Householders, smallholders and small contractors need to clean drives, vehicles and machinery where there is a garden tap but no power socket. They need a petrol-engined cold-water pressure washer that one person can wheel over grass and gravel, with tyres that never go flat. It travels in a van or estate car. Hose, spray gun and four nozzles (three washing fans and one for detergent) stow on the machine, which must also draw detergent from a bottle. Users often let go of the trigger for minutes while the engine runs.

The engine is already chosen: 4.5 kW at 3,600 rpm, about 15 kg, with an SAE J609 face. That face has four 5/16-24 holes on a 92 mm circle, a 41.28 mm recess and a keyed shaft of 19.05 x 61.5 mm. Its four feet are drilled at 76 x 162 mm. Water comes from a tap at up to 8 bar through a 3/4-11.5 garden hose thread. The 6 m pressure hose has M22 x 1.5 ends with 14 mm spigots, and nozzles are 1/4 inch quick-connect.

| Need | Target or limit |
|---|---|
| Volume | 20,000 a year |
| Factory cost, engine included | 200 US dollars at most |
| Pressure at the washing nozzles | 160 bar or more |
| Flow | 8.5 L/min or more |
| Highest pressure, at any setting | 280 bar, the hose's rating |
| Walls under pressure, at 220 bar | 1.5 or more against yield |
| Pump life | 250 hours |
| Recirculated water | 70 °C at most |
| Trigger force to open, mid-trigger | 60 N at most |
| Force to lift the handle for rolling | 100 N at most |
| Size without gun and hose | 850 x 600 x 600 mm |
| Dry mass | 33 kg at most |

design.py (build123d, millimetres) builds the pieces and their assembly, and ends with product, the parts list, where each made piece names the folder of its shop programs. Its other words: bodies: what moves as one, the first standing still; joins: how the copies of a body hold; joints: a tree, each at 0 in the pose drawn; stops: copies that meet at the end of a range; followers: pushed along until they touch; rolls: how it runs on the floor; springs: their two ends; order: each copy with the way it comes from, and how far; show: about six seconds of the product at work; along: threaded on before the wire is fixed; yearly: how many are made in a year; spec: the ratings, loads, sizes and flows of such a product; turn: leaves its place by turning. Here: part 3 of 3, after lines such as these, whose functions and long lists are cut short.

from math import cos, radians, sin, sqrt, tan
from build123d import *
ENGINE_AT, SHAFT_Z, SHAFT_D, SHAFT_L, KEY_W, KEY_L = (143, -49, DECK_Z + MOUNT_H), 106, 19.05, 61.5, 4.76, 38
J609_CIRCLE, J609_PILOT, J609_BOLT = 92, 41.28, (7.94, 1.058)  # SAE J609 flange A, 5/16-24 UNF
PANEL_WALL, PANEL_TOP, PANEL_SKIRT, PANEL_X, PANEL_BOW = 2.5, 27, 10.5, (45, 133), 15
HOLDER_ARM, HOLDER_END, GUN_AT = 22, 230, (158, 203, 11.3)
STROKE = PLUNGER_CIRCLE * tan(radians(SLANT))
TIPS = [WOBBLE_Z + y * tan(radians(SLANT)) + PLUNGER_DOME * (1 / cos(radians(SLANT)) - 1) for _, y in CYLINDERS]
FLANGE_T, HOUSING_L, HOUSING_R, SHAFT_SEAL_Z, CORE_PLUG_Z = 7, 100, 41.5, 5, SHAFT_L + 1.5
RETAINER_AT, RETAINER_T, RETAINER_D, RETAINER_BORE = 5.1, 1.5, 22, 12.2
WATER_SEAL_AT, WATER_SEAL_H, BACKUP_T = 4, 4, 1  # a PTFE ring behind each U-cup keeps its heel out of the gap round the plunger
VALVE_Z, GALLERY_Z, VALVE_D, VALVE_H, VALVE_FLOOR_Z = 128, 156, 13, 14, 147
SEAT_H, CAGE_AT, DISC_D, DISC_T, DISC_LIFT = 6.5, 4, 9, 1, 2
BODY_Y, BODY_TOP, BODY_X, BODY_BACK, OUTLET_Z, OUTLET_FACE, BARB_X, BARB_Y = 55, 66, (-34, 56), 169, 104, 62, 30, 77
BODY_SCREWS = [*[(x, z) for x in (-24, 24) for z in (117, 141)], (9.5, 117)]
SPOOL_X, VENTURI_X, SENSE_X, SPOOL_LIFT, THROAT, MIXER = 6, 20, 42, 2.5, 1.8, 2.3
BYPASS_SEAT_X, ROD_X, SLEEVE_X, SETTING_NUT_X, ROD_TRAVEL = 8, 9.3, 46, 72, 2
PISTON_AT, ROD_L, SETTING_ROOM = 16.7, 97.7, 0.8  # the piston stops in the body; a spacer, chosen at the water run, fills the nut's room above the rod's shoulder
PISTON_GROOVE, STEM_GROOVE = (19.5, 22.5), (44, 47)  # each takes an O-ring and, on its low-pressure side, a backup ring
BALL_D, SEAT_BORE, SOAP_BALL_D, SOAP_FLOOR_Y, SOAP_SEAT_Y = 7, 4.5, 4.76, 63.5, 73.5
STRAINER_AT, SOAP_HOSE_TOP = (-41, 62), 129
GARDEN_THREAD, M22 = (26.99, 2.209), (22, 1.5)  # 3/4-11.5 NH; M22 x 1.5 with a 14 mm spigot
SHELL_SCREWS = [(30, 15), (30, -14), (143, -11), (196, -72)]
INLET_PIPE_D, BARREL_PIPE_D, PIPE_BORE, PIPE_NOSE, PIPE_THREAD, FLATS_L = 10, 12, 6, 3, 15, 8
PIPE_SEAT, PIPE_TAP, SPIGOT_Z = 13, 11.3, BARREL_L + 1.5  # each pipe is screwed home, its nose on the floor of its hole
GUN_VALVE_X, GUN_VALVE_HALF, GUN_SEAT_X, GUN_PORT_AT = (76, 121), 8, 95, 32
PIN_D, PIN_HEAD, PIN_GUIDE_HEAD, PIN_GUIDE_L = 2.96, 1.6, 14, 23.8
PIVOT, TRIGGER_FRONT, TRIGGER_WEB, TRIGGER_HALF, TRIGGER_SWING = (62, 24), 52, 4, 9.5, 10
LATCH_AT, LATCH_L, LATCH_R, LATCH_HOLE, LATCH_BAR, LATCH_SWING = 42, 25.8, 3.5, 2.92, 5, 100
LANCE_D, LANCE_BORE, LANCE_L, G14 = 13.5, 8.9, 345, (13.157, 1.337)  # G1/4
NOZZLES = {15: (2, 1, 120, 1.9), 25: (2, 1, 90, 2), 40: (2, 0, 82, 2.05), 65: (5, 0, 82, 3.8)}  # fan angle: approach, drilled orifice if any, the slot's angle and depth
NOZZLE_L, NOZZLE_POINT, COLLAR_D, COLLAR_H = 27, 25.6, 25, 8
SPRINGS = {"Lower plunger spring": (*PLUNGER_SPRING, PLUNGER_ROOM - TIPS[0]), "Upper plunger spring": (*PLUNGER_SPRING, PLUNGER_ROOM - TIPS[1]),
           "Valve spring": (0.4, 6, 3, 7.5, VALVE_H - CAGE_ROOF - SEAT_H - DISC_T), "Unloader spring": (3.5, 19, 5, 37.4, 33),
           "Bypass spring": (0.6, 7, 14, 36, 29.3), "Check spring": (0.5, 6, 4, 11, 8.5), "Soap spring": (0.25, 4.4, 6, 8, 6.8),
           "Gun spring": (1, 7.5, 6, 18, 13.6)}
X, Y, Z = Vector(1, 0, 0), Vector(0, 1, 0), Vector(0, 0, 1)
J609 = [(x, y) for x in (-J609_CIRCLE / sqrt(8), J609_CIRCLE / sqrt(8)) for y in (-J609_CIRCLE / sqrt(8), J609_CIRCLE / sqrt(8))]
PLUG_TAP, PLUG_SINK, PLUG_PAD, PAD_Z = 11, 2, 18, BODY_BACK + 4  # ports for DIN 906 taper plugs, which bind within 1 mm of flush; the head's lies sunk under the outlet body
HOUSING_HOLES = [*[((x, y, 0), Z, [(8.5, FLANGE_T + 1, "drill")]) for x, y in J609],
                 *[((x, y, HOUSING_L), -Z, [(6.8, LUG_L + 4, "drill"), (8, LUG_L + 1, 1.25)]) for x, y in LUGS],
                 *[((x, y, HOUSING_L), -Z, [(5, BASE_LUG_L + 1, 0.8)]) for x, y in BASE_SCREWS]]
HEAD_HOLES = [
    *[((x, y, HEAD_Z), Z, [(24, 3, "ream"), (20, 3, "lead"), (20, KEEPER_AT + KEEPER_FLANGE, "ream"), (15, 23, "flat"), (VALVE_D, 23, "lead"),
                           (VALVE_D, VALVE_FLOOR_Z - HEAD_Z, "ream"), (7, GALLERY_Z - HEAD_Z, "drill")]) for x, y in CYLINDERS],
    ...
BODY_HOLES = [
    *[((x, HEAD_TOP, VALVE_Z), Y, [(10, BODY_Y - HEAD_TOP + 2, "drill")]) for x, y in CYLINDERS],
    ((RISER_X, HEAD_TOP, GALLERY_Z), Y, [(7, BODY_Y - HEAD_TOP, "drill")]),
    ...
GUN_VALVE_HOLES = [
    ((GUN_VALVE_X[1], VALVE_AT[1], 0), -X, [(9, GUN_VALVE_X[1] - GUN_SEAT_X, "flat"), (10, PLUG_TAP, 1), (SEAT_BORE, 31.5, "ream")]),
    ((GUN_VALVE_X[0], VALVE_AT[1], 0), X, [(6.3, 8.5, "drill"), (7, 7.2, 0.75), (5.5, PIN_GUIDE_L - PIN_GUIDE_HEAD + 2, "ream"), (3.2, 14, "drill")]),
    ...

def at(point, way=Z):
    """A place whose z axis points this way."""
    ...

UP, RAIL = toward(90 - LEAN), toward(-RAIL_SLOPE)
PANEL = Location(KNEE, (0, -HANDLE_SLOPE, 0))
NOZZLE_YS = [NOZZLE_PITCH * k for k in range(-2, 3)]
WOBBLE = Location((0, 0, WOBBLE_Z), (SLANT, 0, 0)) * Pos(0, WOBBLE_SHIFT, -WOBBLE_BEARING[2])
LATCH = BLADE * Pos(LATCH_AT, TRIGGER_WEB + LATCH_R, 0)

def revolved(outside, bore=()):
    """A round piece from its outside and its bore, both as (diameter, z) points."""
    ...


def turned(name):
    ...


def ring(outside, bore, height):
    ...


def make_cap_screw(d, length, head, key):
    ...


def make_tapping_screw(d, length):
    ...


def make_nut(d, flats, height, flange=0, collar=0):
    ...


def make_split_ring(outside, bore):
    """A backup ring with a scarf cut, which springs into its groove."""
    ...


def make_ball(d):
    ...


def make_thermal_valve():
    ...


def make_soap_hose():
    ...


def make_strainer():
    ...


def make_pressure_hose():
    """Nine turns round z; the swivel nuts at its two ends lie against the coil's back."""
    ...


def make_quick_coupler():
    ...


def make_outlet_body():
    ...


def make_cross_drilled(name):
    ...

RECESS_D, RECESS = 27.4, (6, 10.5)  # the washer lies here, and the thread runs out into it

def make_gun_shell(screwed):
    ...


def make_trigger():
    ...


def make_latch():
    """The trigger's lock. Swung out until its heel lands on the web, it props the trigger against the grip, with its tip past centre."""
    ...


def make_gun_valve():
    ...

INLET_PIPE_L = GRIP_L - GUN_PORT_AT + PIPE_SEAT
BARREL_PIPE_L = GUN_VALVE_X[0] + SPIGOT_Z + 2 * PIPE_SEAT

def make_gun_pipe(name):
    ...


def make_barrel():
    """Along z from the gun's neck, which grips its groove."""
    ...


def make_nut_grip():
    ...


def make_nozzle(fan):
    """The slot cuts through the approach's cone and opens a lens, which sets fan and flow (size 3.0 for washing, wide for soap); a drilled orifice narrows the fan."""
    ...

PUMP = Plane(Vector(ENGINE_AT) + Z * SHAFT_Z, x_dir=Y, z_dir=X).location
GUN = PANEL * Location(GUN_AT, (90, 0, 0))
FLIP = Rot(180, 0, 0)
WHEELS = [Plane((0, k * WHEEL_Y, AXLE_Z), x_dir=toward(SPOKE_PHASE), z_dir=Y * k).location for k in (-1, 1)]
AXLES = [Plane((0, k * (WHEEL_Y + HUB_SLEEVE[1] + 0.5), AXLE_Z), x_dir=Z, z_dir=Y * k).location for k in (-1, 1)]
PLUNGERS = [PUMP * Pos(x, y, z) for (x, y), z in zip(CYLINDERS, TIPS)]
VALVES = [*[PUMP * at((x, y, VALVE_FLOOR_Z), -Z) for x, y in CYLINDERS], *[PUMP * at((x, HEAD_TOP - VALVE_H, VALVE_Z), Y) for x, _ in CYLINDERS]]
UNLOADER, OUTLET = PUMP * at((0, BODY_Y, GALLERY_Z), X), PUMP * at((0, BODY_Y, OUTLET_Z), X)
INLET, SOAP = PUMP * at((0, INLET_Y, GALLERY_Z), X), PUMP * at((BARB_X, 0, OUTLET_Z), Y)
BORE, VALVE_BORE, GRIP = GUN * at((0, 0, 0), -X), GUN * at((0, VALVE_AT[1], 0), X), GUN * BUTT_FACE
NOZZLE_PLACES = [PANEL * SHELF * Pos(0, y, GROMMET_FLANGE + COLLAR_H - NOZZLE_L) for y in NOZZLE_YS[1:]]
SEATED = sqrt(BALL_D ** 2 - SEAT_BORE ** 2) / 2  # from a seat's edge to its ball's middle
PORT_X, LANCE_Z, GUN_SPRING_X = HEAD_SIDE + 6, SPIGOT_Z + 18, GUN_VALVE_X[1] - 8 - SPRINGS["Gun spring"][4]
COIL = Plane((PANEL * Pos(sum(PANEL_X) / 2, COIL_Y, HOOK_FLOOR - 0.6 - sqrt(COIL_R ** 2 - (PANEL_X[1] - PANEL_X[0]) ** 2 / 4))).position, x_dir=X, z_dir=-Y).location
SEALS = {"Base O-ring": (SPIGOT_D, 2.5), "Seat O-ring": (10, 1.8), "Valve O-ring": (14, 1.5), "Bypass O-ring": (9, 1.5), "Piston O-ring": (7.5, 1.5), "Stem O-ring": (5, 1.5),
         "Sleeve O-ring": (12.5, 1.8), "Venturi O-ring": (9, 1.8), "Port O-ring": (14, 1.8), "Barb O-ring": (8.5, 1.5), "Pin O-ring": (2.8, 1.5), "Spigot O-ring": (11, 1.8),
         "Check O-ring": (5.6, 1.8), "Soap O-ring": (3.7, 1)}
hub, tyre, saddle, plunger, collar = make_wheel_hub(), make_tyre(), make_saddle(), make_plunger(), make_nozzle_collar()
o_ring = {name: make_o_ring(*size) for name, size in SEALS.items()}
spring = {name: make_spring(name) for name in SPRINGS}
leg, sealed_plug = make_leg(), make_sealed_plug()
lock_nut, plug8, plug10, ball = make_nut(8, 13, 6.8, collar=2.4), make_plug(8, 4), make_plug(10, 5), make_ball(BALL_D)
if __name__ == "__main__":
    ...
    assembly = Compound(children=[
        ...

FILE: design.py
        INLET * FLIP * Pos(0, 0, PORT_X) * Rot(0, 0, 90) * make_thermal_valve(),  # Thermal relief valve-1
        PUMP * make_outlet_body(),  # Outlet body-1
        *[PUMP * at((x, BODY_TOP, z), Y) * make_cap_screw(5, 35, 8.5, 4) for x, z in BODY_SCREWS],  # Body screw
        PUMP * at((BODY_X[0], BODY_Y, VALVE_Z), -X) * sealed_plug,  # Sealed plug-1

        *[PUMP * Pos(x, BODY_Y, PAD_Z) * sealed_plug for x in (0, SENSE_X)],  # Sealed plug
        UNLOADER * Pos(0, 0, BODY_X[0]) * FLIP * sealed_plug,  # Sealed plug-4
        UNLOADER * Pos(0, 0, BODY_X[0] + 8) * spring["Bypass spring"],  # Bypass spring-1
        UNLOADER * Pos(0, 0, BYPASS_SEAT_X - SEATED) * ball,  # Valve ball-1
        UNLOADER * Pos(0, 0, BYPASS_SEAT_X) * turned("Bypass seat"),  # Bypass seat-1
        UNLOADER * Pos(0, 0, ROD_X) * turned("Unloader rod"),  # Unloader rod-1
        UNLOADER * Pos(0, 0, ROD_X + PISTON_GROOVE[0]) * make_split_ring(10, 7.6),  # Piston backup ring-1
        UNLOADER * Pos(0, 0, ROD_X + PISTON_GROOVE[1] - 1) * o_ring["Piston O-ring"],  # Piston O-ring-1
        UNLOADER * Pos(0, 0, ROD_X + STEM_GROOVE[0] + 1) * o_ring["Stem O-ring"],  # Stem O-ring-1
        UNLOADER * Pos(0, 0, ROD_X + STEM_GROOVE[1] - BACKUP_T) * make_split_ring(7.5, 5.1),  # Stem backup ring-1
        UNLOADER * Pos(0, 0, SLEEVE_X) * turned("Unloader sleeve"),  # Unloader sleeve-1
        UNLOADER * Pos(0, 0, BODY_X[1] - 1.25) * o_ring["Sleeve O-ring"],  # Sleeve O-ring-1
        UNLOADER * Pos(0, 0, SLEEVE_X + 15) * spring["Unloader spring"],  # Unloader spring-1
        UNLOADER * Pos(0, 0, SETTING_NUT_X - SETTING_ROOM) * ring(9.4, 6.2, SETTING_ROOM),  # Setting spacer-1
        UNLOADER * Pos(0, 0, SETTING_NUT_X) * turned("Setting nut"),  # Setting nut-1
        UNLOADER * Pos(0, 0, SETTING_NUT_X + 28) * make_nut(6, 10, 5.2),  # Lock nut-1
        OUTLET * Pos(0, 0, SPOOL_X) * make_cross_drilled("Check spool"),  # Check spool-1
        OUTLET * Pos(0, 0, SPOOL_X + 1.55) * o_ring["Check O-ring"],  # Check O-ring-1
        OUTLET * Pos(0, 0, SPOOL_X + 8.5) * spring["Check spring"],  # Check spring-1
        OUTLET * Pos(0, 0, VENTURI_X) * make_cross_drilled("Venturi"),  # Venturi-1

        *[OUTLET * Pos(0, 0, VENTURI_X + z) * o_ring["Venturi O-ring"] for z in (3.25, 15.75)],  # Venturi O-ring
        OUTLET * Pos(0, 0, OUTLET_FACE - 12) * turned("Outlet fitting"),  # Outlet fitting-1
        OUTLET * Pos(0, 0, OUTLET_FACE - 1.5) * o_ring["Port O-ring"],  # Port O-ring-2
        SOAP * Pos(0, 0, SOAP_FLOOR_Y) * spring["Soap spring"],  # Soap spring-1
        SOAP * Pos(0, 0, SOAP_SEAT_Y - sqrt(SOAP_BALL_D ** 2 - 9) / 2) * make_ball(SOAP_BALL_D),  # Soap ball-1
        SOAP * Pos(0, 0, SOAP_SEAT_Y - 0.5) * o_ring["Soap O-ring"],  # Soap O-ring-1
        SOAP * Pos(0, 0, BARB_Y - 10) * turned("Soap barb"),  # Soap barb-1
        SOAP * Pos(0, 0, BARB_Y - 1) * o_ring["Barb O-ring"],  # Barb O-ring-1
        PUMP * Pos(0, 0, OUTLET_Z) * make_soap_hose(),  # Soap hose-1
        PUMP * at((*STRAINER_AT, OUTLET_Z), Y) * make_strainer(),  # Soap strainer-1
        GUN * make_gun_shell(False),  # Left gun shell-1
        GUN * make_gun_shell(True),  # Right gun shell-1
        *[GUN * Pos(x, y, -4) * FLIP * make_tapping_screw(3.5, 16) for x, y in SHELL_SCREWS],  # Shell screw
        GUN * make_gun_valve(),  # Gun valve-1
        GUN * make_trigger(),  # Trigger-1
        GUN * Pos(*PIVOT, -12) * revolved([(3.2, 0), (4, 0.4), (4, 23.6), (3.2, 24)]),  # Trigger pin-1
        GUN * LATCH * make_latch(),  # Latch-1
        GUN * LATCH * Pos(0, 0, -9) * revolved([(2.4, 0), (3, 0.3), (3, 17.7), (2.4, 18)], [(1.8, 0), (1.8, 18)]),  # Latch pin-1
        VALVE_BORE * Pos(0, 0, TRIGGER_FRONT + TRIGGER_WEB) * turned("Gun pin"),  # Gun pin-1
        VALVE_BORE * Pos(0, 0, GUN_VALVE_X[0] - PIN_GUIDE_HEAD) * turned("Pin guide"),  # Pin guide-1
        VALVE_BORE * Pos(0, 0, GUN_VALVE_X[0] - PIN_GUIDE_HEAD + PIN_GUIDE_L + 0.75) * o_ring["Pin O-ring"],  # Pin O-ring-1
        VALVE_BORE * Pos(0, 0, GUN_SEAT_X + SEATED) * ball,  # Valve ball-2
        VALVE_BORE * Pos(0, 0, GUN_SPRING_X) * spring["Gun spring"],  # Gun spring-1
        VALVE_BORE * Pos(0, 0, GUN_VALVE_X[1]) * plug10,  # Large plug-1
        GUN * at((91, -15, 0), -Y) * plug8,  # Small plug-2
        GRIP * Pos(0, 0, -INLET_PIPE_L) * make_gun_pipe("Inlet pipe"),  # Inlet pipe-1
        GRIP * Pos(0, 0, -PIPE_SEAT) * turned("Gun inlet"),  # Gun inlet-1
        BORE * Pos(0, 0, -GUN_VALVE_X[0] - PIPE_SEAT) * make_gun_pipe("Barrel pipe"),  # Barrel pipe-1
        BORE * make_barrel(),  # Barrel-1
        BORE * Pos(0, 0, SPIGOT_Z) * turned("Gun spigot"),  # Gun spigot-1
        BORE * Pos(0, 0, SPIGOT_Z + 24.25) * o_ring["Spigot O-ring"],  # Spigot O-ring-1
        BORE * Pos(0, 0, SPIGOT_Z + 12) * turned("Coupling nut"),  # Coupling nut-1
        BORE * Pos(0, 0, SPIGOT_Z + 0.5) * make_nut_grip(),  # Nut grip-1
        BORE * Pos(0, 0, LANCE_Z) * turned("Lance adapter"),  # Lance adapter-1
        BORE * Pos(0, 0, LANCE_Z + 27) * turned("Lance"),  # Lance-1
        BORE * Pos(0, 0, LANCE_Z + 16 + LANCE_L) * make_quick_coupler(),  # Quick coupler-1
        NOZZLE_PLACES[0] * make_nozzle(15),  # Nozzle 15-1
        NOZZLE_PLACES[1] * make_nozzle(25),  # Nozzle 25-1
        NOZZLE_PLACES[2] * make_nozzle(40),  # Nozzle 40-1
        NOZZLE_PLACES[3] * make_nozzle(65),  # Nozzle 65-1
        NOZZLE_PLACES[0] * Pos(0, 0, NOZZLE_L - COLLAR_H) * collar,  # Yellow collar-1
        NOZZLE_PLACES[1] * Pos(0, 0, NOZZLE_L - COLLAR_H) * collar,  # Green collar-1
        NOZZLE_PLACES[2] * Pos(0, 0, NOZZLE_L - COLLAR_H) * collar,  # White collar-1
        NOZZLE_PLACES[3] * Pos(0, 0, NOZZLE_L - COLLAR_H) * collar,  # Black collar-1
        COIL * make_pressure_hose(),  # Pressure hose-1
    ])


# ---------------------------------------------------------------- Product
def thread(male, size, start, end):
    """A thread (diameter, pitch) between two heights on z, or two points."""
    ends = [[0, 0, p] if isinstance(p, (int, float)) else list(p) for p in (start, end)]
    return {"male": male, "d": size[0], "pitch": size[1], "from": ends[0], "to": ends[1]}


def tapped(holes):
    return [thread(False, (d, how), mouth, Vector(mouth) + way * depth) for mouth, way, steps in holes for d, depth, how in steps if not isinstance(how, str)]


def made(material, finish, *threads, folder=None, **more):
    return {"folder": folder, "material": material, "finish": finish, **({"threads": list(threads)} if threads else {}), **more}


def bought(name, material, finish, grams, *threads, **more):
    return {"bought": name, "material": material, "finish": finish, "grams": grams, **({"threads": list(threads)} if threads else {}), **more}


def copies(name, count):
    return [f"{name}-{k + 1}" for k in range(count)]

def point(place, z=0):
    return (place * Pos(0, 0, z)).position


def way(place):
    return point(place, 1) - point(place)


def put(names, direction, travel):
    return {"put": names.split(", ") if isinstance(names, str) else names, "from": direction, "travel": travel}


def group(name, *steps):
    return {"group": name, "steps": [{"put": steps[0].split(", ")}, *steps[1:]]}


def slide(name, place, z, low, high, **more):
    return {"name": name, "type": "slide", "on": "frame", "moves": name, "at": point(place, z), "axis": way(place), "range": [low, high], **more}


def hinge(name, on, place, **more):
    return {"name": name, "type": "hinge", "on": on, "moves": name, "at": point(place), "axis": way(place), **more}


def seated(copy, place, start, low, high):
    return {"copy": copy, "from": [low, point(place, start)], "to": [high, point(place, start + SPRINGS[copy.rpartition("-")[0]][4])]}


STEEL, BRASS, STAINLESS, NYLON, ALLOY = "mild steel S235", "brass C360", "stainless steel 304", "PA6-GF30", "aluminium 6061-T6"
MOTOR, MOUNT = "small petrol engine 208 cc, 4.5 kW at 3600 rpm, shaft 19.05 x 61.5 mm, SAE J609", "rubber buffer mount 26 x 26 x 20, two M8 studs"
M8, M10, M12, M16 = (8, 1.25), (10, 1), (12, 1), (16, 1.5)
HARD_SEALS = ("Piston O-ring", "Stem O-ring", "Pin O-ring", "Spigot O-ring")  # they hold the full pressure across a sliding gap
PIECES = {
    **{name: made(STEEL, "#3c4450 paint") for name in ("Frame tube", "Deck", "Leg", "Lance arm", "Handle")},
    "Saddle": made("steel DC01", "#3c4450 paint"), "Panel": made("PP-GF30", "grey plastic"),
    "Wheel hub": made("PP", "grey plastic"), "Tyre": made("foam", "black rubber"),
    "Pump housing": made("aluminium A380", "aluminium", *tapped(HOUSING_HOLES)), "Guide base": made("aluminium A380", "aluminium"),
    "Swashplate": made("steel C45", "steel"), "Plunger": made("stainless steel 420", "stainless steel"), "Spring retainer": made("steel DC01", "steel"),
    "Lower plunger spring": made("spring steel", "steel"), "Upper plunger spring": made("spring steel", "steel"), "Unloader spring": made("spring steel", "zinc steel"),
    **{name: made(STAINLESS, "stainless steel") for name in ("Valve spring", "Bypass spring", "Check spring", "Soap spring", "Gun spring")},
    "Valve disc": made("stainless spring steel 301", "stainless steel"),
    **{name: made("stainless steel 303", "stainless steel") for name in ("Valve seat", "Bypass seat")},
    **{f"Nozzle {fan}": made("stainless steel 420", "stainless steel") for fan in NOZZLES},
    "Setting spacer": made(STAINLESS, "stainless steel"),
    "Gun pin": made(STAINLESS, "stainless steel"), "Pin guide": made(BRASS, "brass", thread(True, (7, 0.75), 15.6, 20)),
    **{name: made(BRASS, "brass") for name in ("Seal ring", "Check spool", "Venturi")},
    "Pump head": made(ALLOY, "aluminium", *tapped(HEAD_HOLES)), "Outlet body": made(ALLOY, "aluminium", *tapped(BODY_HOLES)),
    "Valve cage": made("acetal (POM)", "white plastic"), "Valve keeper": made("acetal (POM)", "black plastic"),
    "Supply connector": made(BRASS, "brass", thread(True, M16, 0, 9)), "Hand nut": made(NYLON, "black plastic", thread(False, GARDEN_THREAD, RECESS[1], 20)),
    "Unloader rod": made("stainless steel 303", "stainless steel", thread(True, (6, 1), 72, ROD_L)),
    "Unloader sleeve": made(BRASS, "brass", thread(True, (14, 1), 0, 7.5)), "Setting nut": made(BRASS, "brass", thread(False, (6, 1), 16, 28)),
    "Outlet fitting": made(BRASS, "brass", thread(True, M16, 0, 9), thread(True, M22, 36, 50)), "Soap barb": made(BRASS, "brass", thread(True, M10, 0, 8)),
    **{name: made(NYLON, "dark grey plastic") for name in ("Left gun shell", "Right gun shell")},
    "Trigger": made(NYLON, "grey plastic"), "Latch": made(NYLON, "grey plastic"),
    "Barrel": made("PP", "dark grey plastic"), "Nut grip": made("PP", "dark grey plastic"),
    "Gun valve": made("brass CW617N", "brass", *tapped(GUN_VALVE_HOLES)),
    **{name: made(STAINLESS, "stainless steel", thread(True, size, PIPE_NOSE, PIPE_THREAD), thread(True, size, length - PIPE_THREAD, length - PIPE_NOSE))
       for name, size, length in (("Inlet pipe", M10, INLET_PIPE_L), ("Barrel pipe", M12, BARREL_PIPE_L))},
    "Gun inlet": made(BRASS, "brass", thread(False, M10, 0, PIPE_TAP), thread(True, M22, 17, 29)), "Gun spigot": made(BRASS, "brass", thread(False, M12, 0, PIPE_TAP)),
    "Coupling nut": made(BRASS, "brass", thread(False, M22, 6, 20)),
    "Lance adapter": made(BRASS, "brass", thread(True, M22, 0, 12), thread(False, G14, 27, 38)),
    "Lance": made(STAINLESS, "stainless steel", thread(True, G14, 0, 14), thread(True, G14, LANCE_L - 14, LANCE_L)),
    **{f"{colour} collar": made("PP", f"{colour.lower()} plastic", folder="nozzle_collar") for colour in ("Yellow", "Green", "White", "Black")},
}
for name, piece in PIECES.items():
    piece["folder"] = piece["folder"] or name.lower().replace(" ", "_")
PIECES |= {
    "Engine block": bought(MOTOR, "cast aluminium", "aluminium", 10400, *[thread(False, J609_BOLT, (-16, y, SHAFT_Z + z), (0, y, SHAFT_Z + z)) for y, z in J609]),
    "Engine shroud": bought(MOTOR, "pressed steel", "grey paint", 2000), "Engine tank": bought(MOTOR, "steel", "light grey paint", 900),
    "Engine fuel cap": bought(MOTOR, "PA6", "black plastic", 70), "Engine air cleaner": bought(MOTOR, "PP", "dark grey plastic", 350),
    "Engine silencer": bought(MOTOR, "pressed steel", "zinc steel", 1100), "Engine shaft": bought(MOTOR, "forged steel", "steel", 250),
    "Mount lower plate": bought(MOUNT, "zinc steel", "zinc steel", 16, thread(True, M8, 0, -14)), "Mount upper plate": bought(MOUNT, "zinc steel", "zinc steel", 20, thread(True, M8, 0, -24)),
    "Mount rubber": bought(MOUNT, "rubber NR", "black rubber", 12),
    "Carriage bolt": bought("carriage bolt M8 x 45, short neck, class 8.8, zinc plated", "steel", "zinc steel", 25, thread(True, M8, -20, -45)),
    "Handle nut": bought("serrated flange nut M8, class 8, zinc plated, DIN 6923", "steel", "zinc steel", 8, thread(False, M8, 0, 8)),
    "Foot": bought("rubber foot 38 x 25, screw hole M6, 36 kg", "rubber", "black rubber", 28),
    "Axle": bought("clevis pin 1/2 x 4 1/4 inch, zinc plated", "steel", "zinc steel", 115), "R-clip": bought("hairpin clip 2.5 mm for a 1/2 inch pin, zinc plated", "spring steel", "zinc steel", 4, flexible=True),
    "Shaft key": bought("square key 3/16 x 1 1/2 inch", "steel C45", "steel", 7),
    "Flange bolt": bought("socket cap screw 5/16-24 x 3/4 inch, with locking patch", "steel", "zinc steel", 13, thread(True, J609_BOLT, 0, -19)),
    "Body screw": bought("socket cap screw ISO 4762 M5 x 35, class 12.9, zinc flake", "steel", "zinc steel", 6, thread(True, (5, 0.8), -13, -35)),
    "Lance clip": bought("spring steel tool clip for 13.5 mm, strip 12 x 0.8 mm, screw hole M4, zinc plated", "spring steel", "zinc steel", 3, flexible=True),
    "Clip nut": bought("nylon insert lock nut M4, class 8, zinc plated, DIN 985", "steel", "zinc steel", 1.2, thread(False, (4, 0.7), 0, 5)),
    "Foot nut": bought("nylon insert lock nut M6, class 8, zinc plated, DIN 985", "steel", "zinc steel", 2.7, thread(False, (6, 1), 0, 6)),
    "Grommet": bought("rubber nozzle grommet for a 16 mm hole, 16 x 11.2, 2.5 mm panel", "rubber EPDM", "black rubber", 1.3, flexible=True),
    "Shaft seal": bought("oil seal TC 35 x 52 x 7, nbr", "rubber NBR", "black rubber", 18),
    **{f"Back bearing {part} washer": bought("ball thrust bearing 45 x 65 x 14 (51109)", "bearing steel 100Cr6", "ground steel", 70) for part in ("housing", "shaft")},
    **{f"Wobble bearing {part} washer": bought("ball thrust bearing 35 x 62 x 18 (51207)", "bearing steel 100Cr6", "ground steel", 110) for part in ("shaft", "free")},
    # Core plug and latch pin are 0.2 to 0.4 larger as sold, and are drawn as pressed in, the pin without its slot; the washer's screen is left out
    "Core plug": bought("cup core plug DIN 443, 25 mm", "steel", "zinc steel", 6),
    "Circlip": bought("shaft circlip DIN 471 12 x 1, groove 11.5 x 1.1", "spring steel", "blackened steel", 0.5, flexible=True),
    "Oil seal": bought("plunger oil seal TC4 12 x 20 x 5, nbr", "rubber NBR", "black rubber", 2),
    "Water seal": bought("plunger U-cup seal 12 x 20 x 4, solid nbr 90 Shore A, 350 bar on a backup ring", "rubber NBR", "black rubber", 0.8),
    "Backup ring": bought("closed backup ring 12 x 20 x 1, bronze-filled ptfe", "PTFE", "brown plastic", 0.7),
    "Piston backup ring": bought("split backup ring 7.6 x 10 x 1, ptfe", "PTFE", "white plastic", 0.07, flexible=True),
    "Stem backup ring": bought("split backup ring 5.1 x 7.5 x 1, ptfe", "PTFE", "white plastic", 0.05, flexible=True),
    "Small plug": bought("taper screw plug DIN906 M8x1, stainless, hexagon socket 4", STAINLESS, "stainless steel", 2.5, thread(True, (8, 1), 0, -8)),
    "Large plug": bought("taper screw plug DIN906 M10x1, stainless, hexagon socket 5", STAINLESS, "stainless steel", 4, thread(True, M10, 0, -8)),
    "Sealed plug": bought("screw plug M10x1 with captive seal, stainless, hexagon socket 5, at least 280 bar", STAINLESS, "stainless steel", 8, thread(True, M10, 0, -8)),
    "Hose washer": bought("garden hose washer 3/4 inch with filter screen", "rubber EPDM", "black rubber", 2),
    "Thermal relief valve": bought("thermal relief valve G1/4, wax element, opens at 60 C", "brass", "brass", 60, thread(True, G14, 0, -10)),
    "Soap hose": bought("clear chemical hose 6 x 10 mm", "TPE", "clear", 12), "Soap strainer": bought("chemical strainer for 6 mm hose", "PP", "black plastic", 6),
    "Quick coupler": bought("quick coupler 1/4 inch, G1/4 female, 280 bar", "brass", "brass", 70, thread(False, G14, 0, 11)),
    "Pressure hose": bought("pressure hose 1/4 inch, wire braid, M22 swivel nuts, 280 bar", "rubber", "black rubber", 1300),
    **{name: {"bought": f"ORING {bore}x{cord}", "material": "rubber NBR 90 Shore A" if name in HARD_SEALS else "rubber NBR"} for name, (bore, cord) in SEALS.items()},
    **{name: bought(f"stainless steel ball {d} mm, hardened, grade 100", "stainless steel 420", "stainless steel", grams) for name, d, grams in (("Valve ball", BALL_D, 1.4), ("Soap ball", SOAP_BALL_D, 0.4))},
    "Latch pin": bought("slotted spring pin ISO 8752 3 x 18, stainless", "stainless steel 420", "stainless steel", 0.6),
    **{name: {"bought": size, "finish": "zinc steel"} for name, size in {
        "Foot screw": "ISO4762 M6x20", "Foot washer": "ISO7089 M6", "Clip screw": "ISO4762 M4x10", "Panel screw": "TAPPING 4x40", "Shell screw": "TAPPING 3.5x16", "Mount nut": "ISO7040 M8", "Flange washer": "ISO7089 M8",
        "Head screw": "ISO4762 M8x45", "Base screw": "ISO4762 M5x16", "Lock nut": "ISO4032 M6", "Trigger pin": "ISO2338 4x24"}.items()},
}
THREE, SIX = (1, 2, 3), range(1, 7)
PLUNGER_SPRINGS = ["Lower plunger spring-1", *copies("Upper plunger spring", 2)]
COLLARS = dict(zip(NOZZLES, ("Yellow collar-1", "Green collar-1", "White collar-1", "Black collar-1")))
GROMMETS = copies("Grommet", len(NOZZLE_YS))
BACK, SIDE, TOP, AHEAD = X, Y, Z, way(BORE)
BAR = 221  # 3200 psi

product = {
    "name": "Petrol pressure washer", "yearly": 20000, "pieces": PIECES,
    "bodies": {
        "frame": [], "near axle": ["Axle-1", "R-clip-1"], "far axle": ["Axle-2", "R-clip-2"], "near wheel": ["Wheel hub-1", "Tyre-1"], "far wheel": ["Wheel hub-2", "Tyre-2"],
        "shaft": ["Engine shaft-1", "Shaft key-1", "Swashplate-1", "Core plug-1", "Back bearing shaft washer-1", "Wobble bearing shaft washer-1"],
        "race": ["Wobble bearing free washer-1"],
        **{f"plunger {k}": [f"Plunger-{k}", f"Circlip-{k}", f"Spring retainer-{k}"] for k in THREE},
        **{f"valve {k}": [f"Valve disc-{k}"] for k in SIX},
        # The setting nut turns on the rod (44 bar a turn) until its spacer stops it at 230 bar, and is then locked; it stands as fixed
        "unloader": ["Unloader rod-1", "Piston O-ring-1", "Piston backup ring-1", "Stem O-ring-1", "Stem backup ring-1", "Setting spacer-1", "Setting nut-1", "Lock nut-1"], "bypass": ["Valve ball-1"],
        "check": ["Check spool-1", "Check O-ring-1"], "soap": ["Soap ball-1"], "hand nut": ["Hand nut-1", "Hose washer-1"],
        "trigger": ["Trigger-1", "Latch pin-1"], "latch": ["Latch-1"], "gun pin": ["Gun pin-1"], "gun ball": ["Valve ball-2"]},
    # The threads of taper plugs, pipes, lance and relief valve are sealed and locked with anaerobic sealant, which has no join here
    "joins": [
        ["Deck-1", "Frame tube-1", "weld"], *[[piece, "Frame tube-1", "weld"] for piece in [*copies("Saddle", 2), *copies("Leg", 2), "Lance arm-1"]],  # MIG
        *[[f"Tyre-{k}", f"Wheel hub-{k}", "overmould"] for k in (1, 2)], *[[f"R-clip-{k}", f"Axle-{k}", "snap"] for k in (1, 2)],
        ["Shaft seal-1", "Pump housing-1", "press"], ["Core plug-1", "Swashplate-1", "press"],
        ["Back bearing shaft washer-1", "Swashplate-1", "press"], ["Wobble bearing shaft washer-1", "Swashplate-1", "press"],
        *[[f"Circlip-{k}", f"Plunger-{k}", "snap"] for k in THREE], *[[f"Valve cage-{k}", "Pump head-1", "press"] for k in SIX],
        *[[f"Valve keeper-{k}", "Pump head-1", "press"] for k in THREE], ["Bypass seat-1", "Outlet body-1", "press"], ["Hose washer-1", "Hand nut-1", "press"],
        ["Soap O-ring-1", "Soap barb-1", "press"], ["Soap hose-1", "Soap barb-1", "press"], ["Soap strainer-1", "Soap hose-1", "press"],
        ["Latch pin-1", "Trigger-1", "press"], ["Nut grip-1", "Coupling nut-1", "overmould"],
        *[[collar, f"Nozzle {fan}-1", "press"] for fan, collar in COLLARS.items()], *[[grommet, "Panel-1", "snap"] for grommet in GROMMETS],
        *[[f"Nozzle {fan}-1", grommet, "press"] for fan, grommet in zip(NOZZLES, GROMMETS[1:])],
        ["Lance-1", "Lance clip-1", "snap"],
        ["Barrel-1", "Panel-1", "rests"], ["Pressure hose-1", "Panel-1", "rests"]],  # stowed; in use the hose joins pump and gun, and a nozzle sits in the coupler

    "joints": [
        hinge("near axle", "frame", AXLES[0], range=[-28, 33]), hinge("far axle", "frame", AXLES[1], range=[-33, 28]),
        hinge("near wheel", "frame", WHEELS[0]), hinge("far wheel", "frame", WHEELS[1]), hinge("shaft", "frame", PUMP), hinge("race", "shaft", PUMP * WOBBLE),
        *[slide(f"plunger {k}", place, 30, min(TIPS) - z, min(TIPS) + STROKE - z) for k, place, z in zip(THREE, PLUNGERS, TIPS)],
        *[slide(f"valve {k}", place, SEAT_H, 0, DISC_LIFT, holds_by="load") for k, place in zip(SIX, VALVES)],
        slide("unloader", UNLOADER, 35, -ROD_TRAVEL, 0, holds_by="load"), slide("bypass", UNLOADER, 5, -1.6, 0),
        slide("check", OUTLET, 15, 0, SPOOL_LIFT, holds_by="load"), slide("soap", SOAP, 72, -1.5, 0, holds_by="load"),  # the soap ball opens against its spring, with no stop
        hinge("hand nut", "frame", INLET * Pos(0, 0, PORT_X + 21)),  # with no hose on, it can also slide back along the connector
        # The trigger has its range with the latch folded; swung out, the latch stops it at half a degree, before the pin meets the ball
        hinge("trigger", "frame", GUN * Pos(PIVOT), range=[0, TRIGGER_SWING], holds_by="hand"), hinge("latch", "trigger", GUN * LATCH, range=[0, LATCH_SWING], holds_by=["Latch pin-1", "Latch-1"]),
        slide("gun pin", VALVE_BORE, 75, 0, 2.7), slide("gun ball", VALVE_BORE, 98, 0, 2.2)],
    "followers": [*[{"joint": f"plunger {k}", "between": [f"Plunger-{k}", "Wobble bearing free washer-1"], "toward": -1} for k in THREE],
                  {"joint": "bypass", "between": ["Valve ball-1", "Unloader rod-1"], "toward": 1},
                  {"joint": "gun pin", "between": ["Gun pin-1", "Trigger-1"], "toward": -1}, {"joint": "gun ball", "between": ["Valve ball-2", "Gun pin-1"], "toward": -1}],
    "stops": [*[{"joint": f"valve {k}", "at": lift, "between": [f"Valve disc-{k}", f"{other}-{k}"]} for k in SIX for lift, other in ((0, "Valve seat"), (DISC_LIFT, "Valve cage"))],
              {"joint": "unloader", "at": 0, "between": ["Unloader rod-1", "Unloader sleeve-1"]}, {"joint": "unloader", "at": -ROD_TRAVEL, "between": ["Unloader rod-1", "Outlet body-1"]},
              {"joint": "check", "at": 0, "between": ["Check spool-1", "Outlet body-1"]}, {"joint": "check", "at": SPOOL_LIFT, "between": ["Check spool-1", "Venturi-1"]},
              *[{"joint": joint, "at": end, "between": [clip, "Deck-1"]} for joint, clip, ends in (("near axle", "R-clip-1", (-28, 33)), ("far axle", "R-clip-2", (-33, 28))) for end in ends],
              {"joint": "soap", "at": 0, "between": ["Soap ball-1", "Soap barb-1"]},
              *[{"joint": "trigger", "at": end, "between": ["Trigger-1", "Left gun shell-1"]} for end in (0, TRIGGER_SWING)],
              *[{"joint": "latch", "at": end, "between": ["Latch-1", "Trigger-1"]} for end in (0, LATCH_SWING)]],
    "springs": [*[{"copy": copy, "from": [f"plunger {k}", point(place, RETAINER_AT + RETAINER_T)], "to": ["frame", point(place, HOUSING_L - z)]} for k, copy, place, z in zip(THREE, PLUNGER_SPRINGS, PLUNGERS, TIPS)],
                *[seated(f"Valve spring-{k}", place, SEAT_H + DISC_T, f"valve {k}", "frame") for k, place in zip(SIX, VALVES)],
                seated("Unloader spring-1", UNLOADER, SLEEVE_X + 15, "frame", "unloader"), seated("Bypass spring-1", UNLOADER, BODY_X[0] + 8, "frame", "bypass"),
                seated("Check spring-1", OUTLET, SPOOL_X + 8.5, "check", "frame"), seated("Soap spring-1", SOAP, SOAP_FLOOR_Y, "frame", "soap"),
                seated("Gun spring-1", VALVE_BORE, GUN_SPRING_X, "gun ball", "frame")],
    "rolls": {"along": [1, 0, 0], "wheels": [["near wheel", "Tyre-1"], ["far wheel", "Tyre-2"]]},
    # Tyres and nut grip are moulded in place, not pushed on; the housing takes 90 ml of oil for life before the guide base closes it
    "order": [
        {"put": ["Frame tube-1"]}, put("Saddle-1", -SIDE, 40), put("Saddle-2", SIDE, 40), put("Deck-1", TOP, 300),
        put(copies("Leg", 2), SIDE, 40), put("Lance arm-1", SIDE, 60),
        put(copies("Foot", 2), -TOP, 30), put(copies("Foot washer", 2), -TOP, 40), put(copies("Foot screw", 2), -TOP, 40), put(copies("Foot nut", 2), TOP, 20),
        *[step for k, out in ((1, -SIDE), (2, SIDE)) for step in (
            group(f"wheel {k}", f"Wheel hub-{k}", put(f"Tyre-{k}", out, 80)), put(f"@wheel {k}", out, 60), put(f"Axle-{k}", out, 120), put(f"R-clip-{k}", -TOP, 40))],
        *[put([f"Mount {part}-{k}" for part in ("lower plate", "rubber", "upper plate")], TOP, 40) for k in (1, 2, 3, 4)], put(copies("Mount nut", 4), -TOP, 30),
        put([f"Engine {part}-1" for part in ("block", "shroud", "tank", "fuel cap", "air cleaner", "silencer", "shaft")], TOP, 300),
        put(copies("Mount nut", 8)[4:], TOP, 13), put("Shaft key-1", TOP, 15),
        group("swashplate", "Swashplate-1", put("Core plug-1", BACK, 20), put("Back bearing housing washer-1, Back bearing shaft washer-1", -BACK, 50),
              put("Wobble bearing shaft washer-1, Wobble bearing free washer-1", way(PUMP * WOBBLE), 30)),
        group("base", "Guide base-1", put("Base O-ring-1", -BACK, 30), put(copies("Oil seal", 3), BACK, 20), put(copies("Seal ring", 3), BACK, 20), put(PLUNGER_SPRINGS, -BACK, 30)),
        *[group(f"plunger {k}", f"Plunger-{k}", put(f"Circlip-{k}", -BACK, 10), put(f"Spring retainer-{k}", BACK, 60)) for k in THREE],
        *[group(f"valve {k}", f"Valve seat-{k}", put(f"Seat O-ring-{k}", -way(place), 10), *[put(f"Valve {part}-{k}", way(place), 20) for part in ("disc", "spring", "cage")]) for k, place in zip(SIX, VALVES)],
        group("inlet", "Supply connector-1", put("Hand nut-1", -SIDE, 60), put("Port O-ring-1", -SIDE, 20)),
        group("head", "Pump head-1", *[put(f"@valve {k}", way(place), 45) for k, place in zip(SIX, VALVES)], put(copies("Valve keeper", 3), -BACK, 30),
              put(copies("Water seal", 3), -BACK, 20), put("Small plug-1", TOP, 20), put([*copies("Valve O-ring", 3), "Bypass O-ring-1"], TOP, 10)),
        group("rod", "Unloader rod-1", *[put(f"{seal} {part}-1", out, 60) for seal, out in (("Piston", -SIDE), ("Stem", SIDE)) for part in ("O-ring", "backup ring")]),
        group("sleeve", "Unloader sleeve-1", put("Sleeve O-ring-1", -SIDE, 20)),
        group("venturi", "Venturi-1", put("Venturi O-ring-1", -SIDE, 10), put("Venturi O-ring-2", SIDE, 20)),
        group("outlet", "Outlet fitting-1", put("Port O-ring-2", -SIDE, 20)), group("barb", "Soap barb-1", put("Barb O-ring-1, Soap O-ring-1", -TOP, 15)),
        group("spool", "Check spool-1", put("Check O-ring-1", -SIDE, 10)),
        group("body", "Outlet body-1", *[put(name, -SIDE, 60) for name in ("Bypass seat-1", "Valve ball-1", "Bypass spring-1", "Sealed plug-4", "Sealed plug-1")], put("Sealed plug-2, Sealed plug-3", BACK, 20),
              *[put(name, SIDE, 70) for name in ("@rod", "@sleeve", "Unloader spring-1", "Setting spacer-1", "Setting nut-1", "Lock nut-1", "@spool", "Check spring-1", "@venturi", "@outlet")],
              *[put(name, TOP, 30) for name in ("Soap spring-1", "Soap ball-1", "@barb")]),
        group("guide", "@base", *[put(f"@plunger {k}", -BACK, 70) for k in THREE]),
        group("pump", "Pump housing-1", *[put(name, BACK, 110) for name in ("Shaft seal-1", "@swashplate", "@guide")], put(copies("Base screw", 2), BACK, 30),
              put(copies("Backup ring", 3), BACK, 30), put("@head", BACK, 110), put(copies("Head screw", 4), BACK, 55),
              put("@body", TOP, 20), put(copies("Body screw", 5), TOP, 45), put("@inlet", SIDE, 30), put("Hose washer-1", SIDE, 20), put("Thermal relief valve-1", -SIDE, 30)),
        put("@pump", BACK, 70),
        *[{"put": [f"Flange {part}-{k + 1}"], "path": [X * lift, Vector(0, x, y) * 0.6]} for part, lift in (("washer", 2), ("bolt", 22)) for k, (x, y) in enumerate(J609)],
        group("soap line", "Soap hose-1", put("Soap strainer-1", -TOP, 20)), put("@soap line", TOP, 60),

        put("Handle-1", UP, 200), put("Carriage bolt-1", -SIDE, 60), put("Carriage bolt-2", SIDE, 60), put("Handle nut-1", SIDE, 30), put("Handle nut-2", -SIDE, 30),
        put("Panel-1", way(PANEL), 80), put(GROMMETS, TOP, 15), put("Lance clip-1", way(PANEL), 20), put("Clip screw-1", way(PANEL), 30), put("Clip nut-1", -way(PANEL), 12), put(copies("Panel screw", 4), -way(PANEL), 50),
        *[step for fan, collar in COLLARS.items() for step in (group(f"nozzle {fan}", f"Nozzle {fan}-1", put(collar, TOP, 15)), put(f"@nozzle {fan}", TOP, 40))],
        group("trigger", "Trigger-1", put("Latch-1", way(GUN * LATCH * at((0, 0, 0), Y)), 25), put("Latch pin-1", -SIDE, 25)),
        group("coupling", "Coupling nut-1", put("Nut grip-1", AHEAD, 45)),
        group("spigot", "Gun spigot-1", put("Spigot O-ring-1", AHEAD, 10), put("@coupling", -AHEAD, 45)),
        group("gun valve", "Gun valve-1", *[put(name, -AHEAD, 35) for name in ("Valve ball-2", "Gun spring-1", "Large plug-1")], put("Small plug-2", -way(PANEL), 20),
              *[put(name, AHEAD, 45) for name in ("Pin O-ring-1", "Pin guide-1", "Gun pin-1")], put("@trigger", AHEAD, 100), put("Trigger pin-1", -SIDE, 30), put("Inlet pipe-1", way(GRIP), 20), put("Gun inlet-1", way(GRIP), 20),
              put("Barrel pipe-1", AHEAD, 45), put("Barrel-1", AHEAD, 300), put("@spigot", AHEAD, 20)),
        group("lance", "Lance-1", put("Lance adapter-1", -AHEAD, 20), put("Quick coupler-1", AHEAD, 20)),
        group("gun", "@gun valve", put("Left gun shell-1", -SIDE, 40), put("Right gun shell-1", SIDE, 40), put(copies("Shell screw", 4), SIDE, 40), put("@lance", AHEAD, 30)),
        {"put": ["@gun"], "turn": {"at": point(PANEL * Pos(sum(PANEL_X) / 2, *GUN_AT[1:])), "axis": SIDE, "angle": 21}, "from": SIDE, "travel": 80},
        {"put": ["Pressure hose-1"], "path": [way(PANEL) * 30, -SIDE * 90]}],
    "show": [{"move": {"roll": 350}, "seconds": 1.5}, {"move": {"roll": 0}, "seconds": 1}, {"move": {"trigger": TRIGGER_SWING, "check": SPOOL_LIFT}, "seconds": 0.6},
             {"move": {"shaft": 1440}, "seconds": 2.4, "steady": True}, {"move": {"trigger": 0, "check": 0, "unloader": -ROD_TRAVEL}, "seconds": 0.6}],
    "spec": {
        "grams": 29600, "rpm": 3400, "mates": [["Outlet fitting-1", "M22x1.5"], ["Gun inlet-1", "M22x1.5"]],
        "loads": [{"in": copy, "bar": BAR} for copy in ("Pump head-1", "Outlet body-1", "Gun valve-1", "Barrel pipe-1", "Lance-1")],
        "work": [{"drive": "trigger", "by": "hand", "out": "gun ball", "travel": 2, "newtons": round(BAR / 10 * 0.785 * SEAT_BORE ** 2)}],
        "flows": [{"of": "water", "bar": BAR, "in": point(INLET, PORT_X + 20), "out": point(OUTLET, OUTLET_FACE + 20), "bore": THROAT,
                   "open": {"check": SPOOL_LIFT, **{f"valve {k}": DISC_LIFT for k in SIX}}, "shut": {"check": 0, **{f"valve {k}": 0 for k in SIX}}},
                  {"of": "water", "bar": BAR, "in": point(GRIP, 2), "out": point(BORE, LANCE_Z + LANCE_L + 20), "bore": 2, "open": {"trigger": TRIGGER_SWING}, "shut": {"trigger": 0}}]},
}
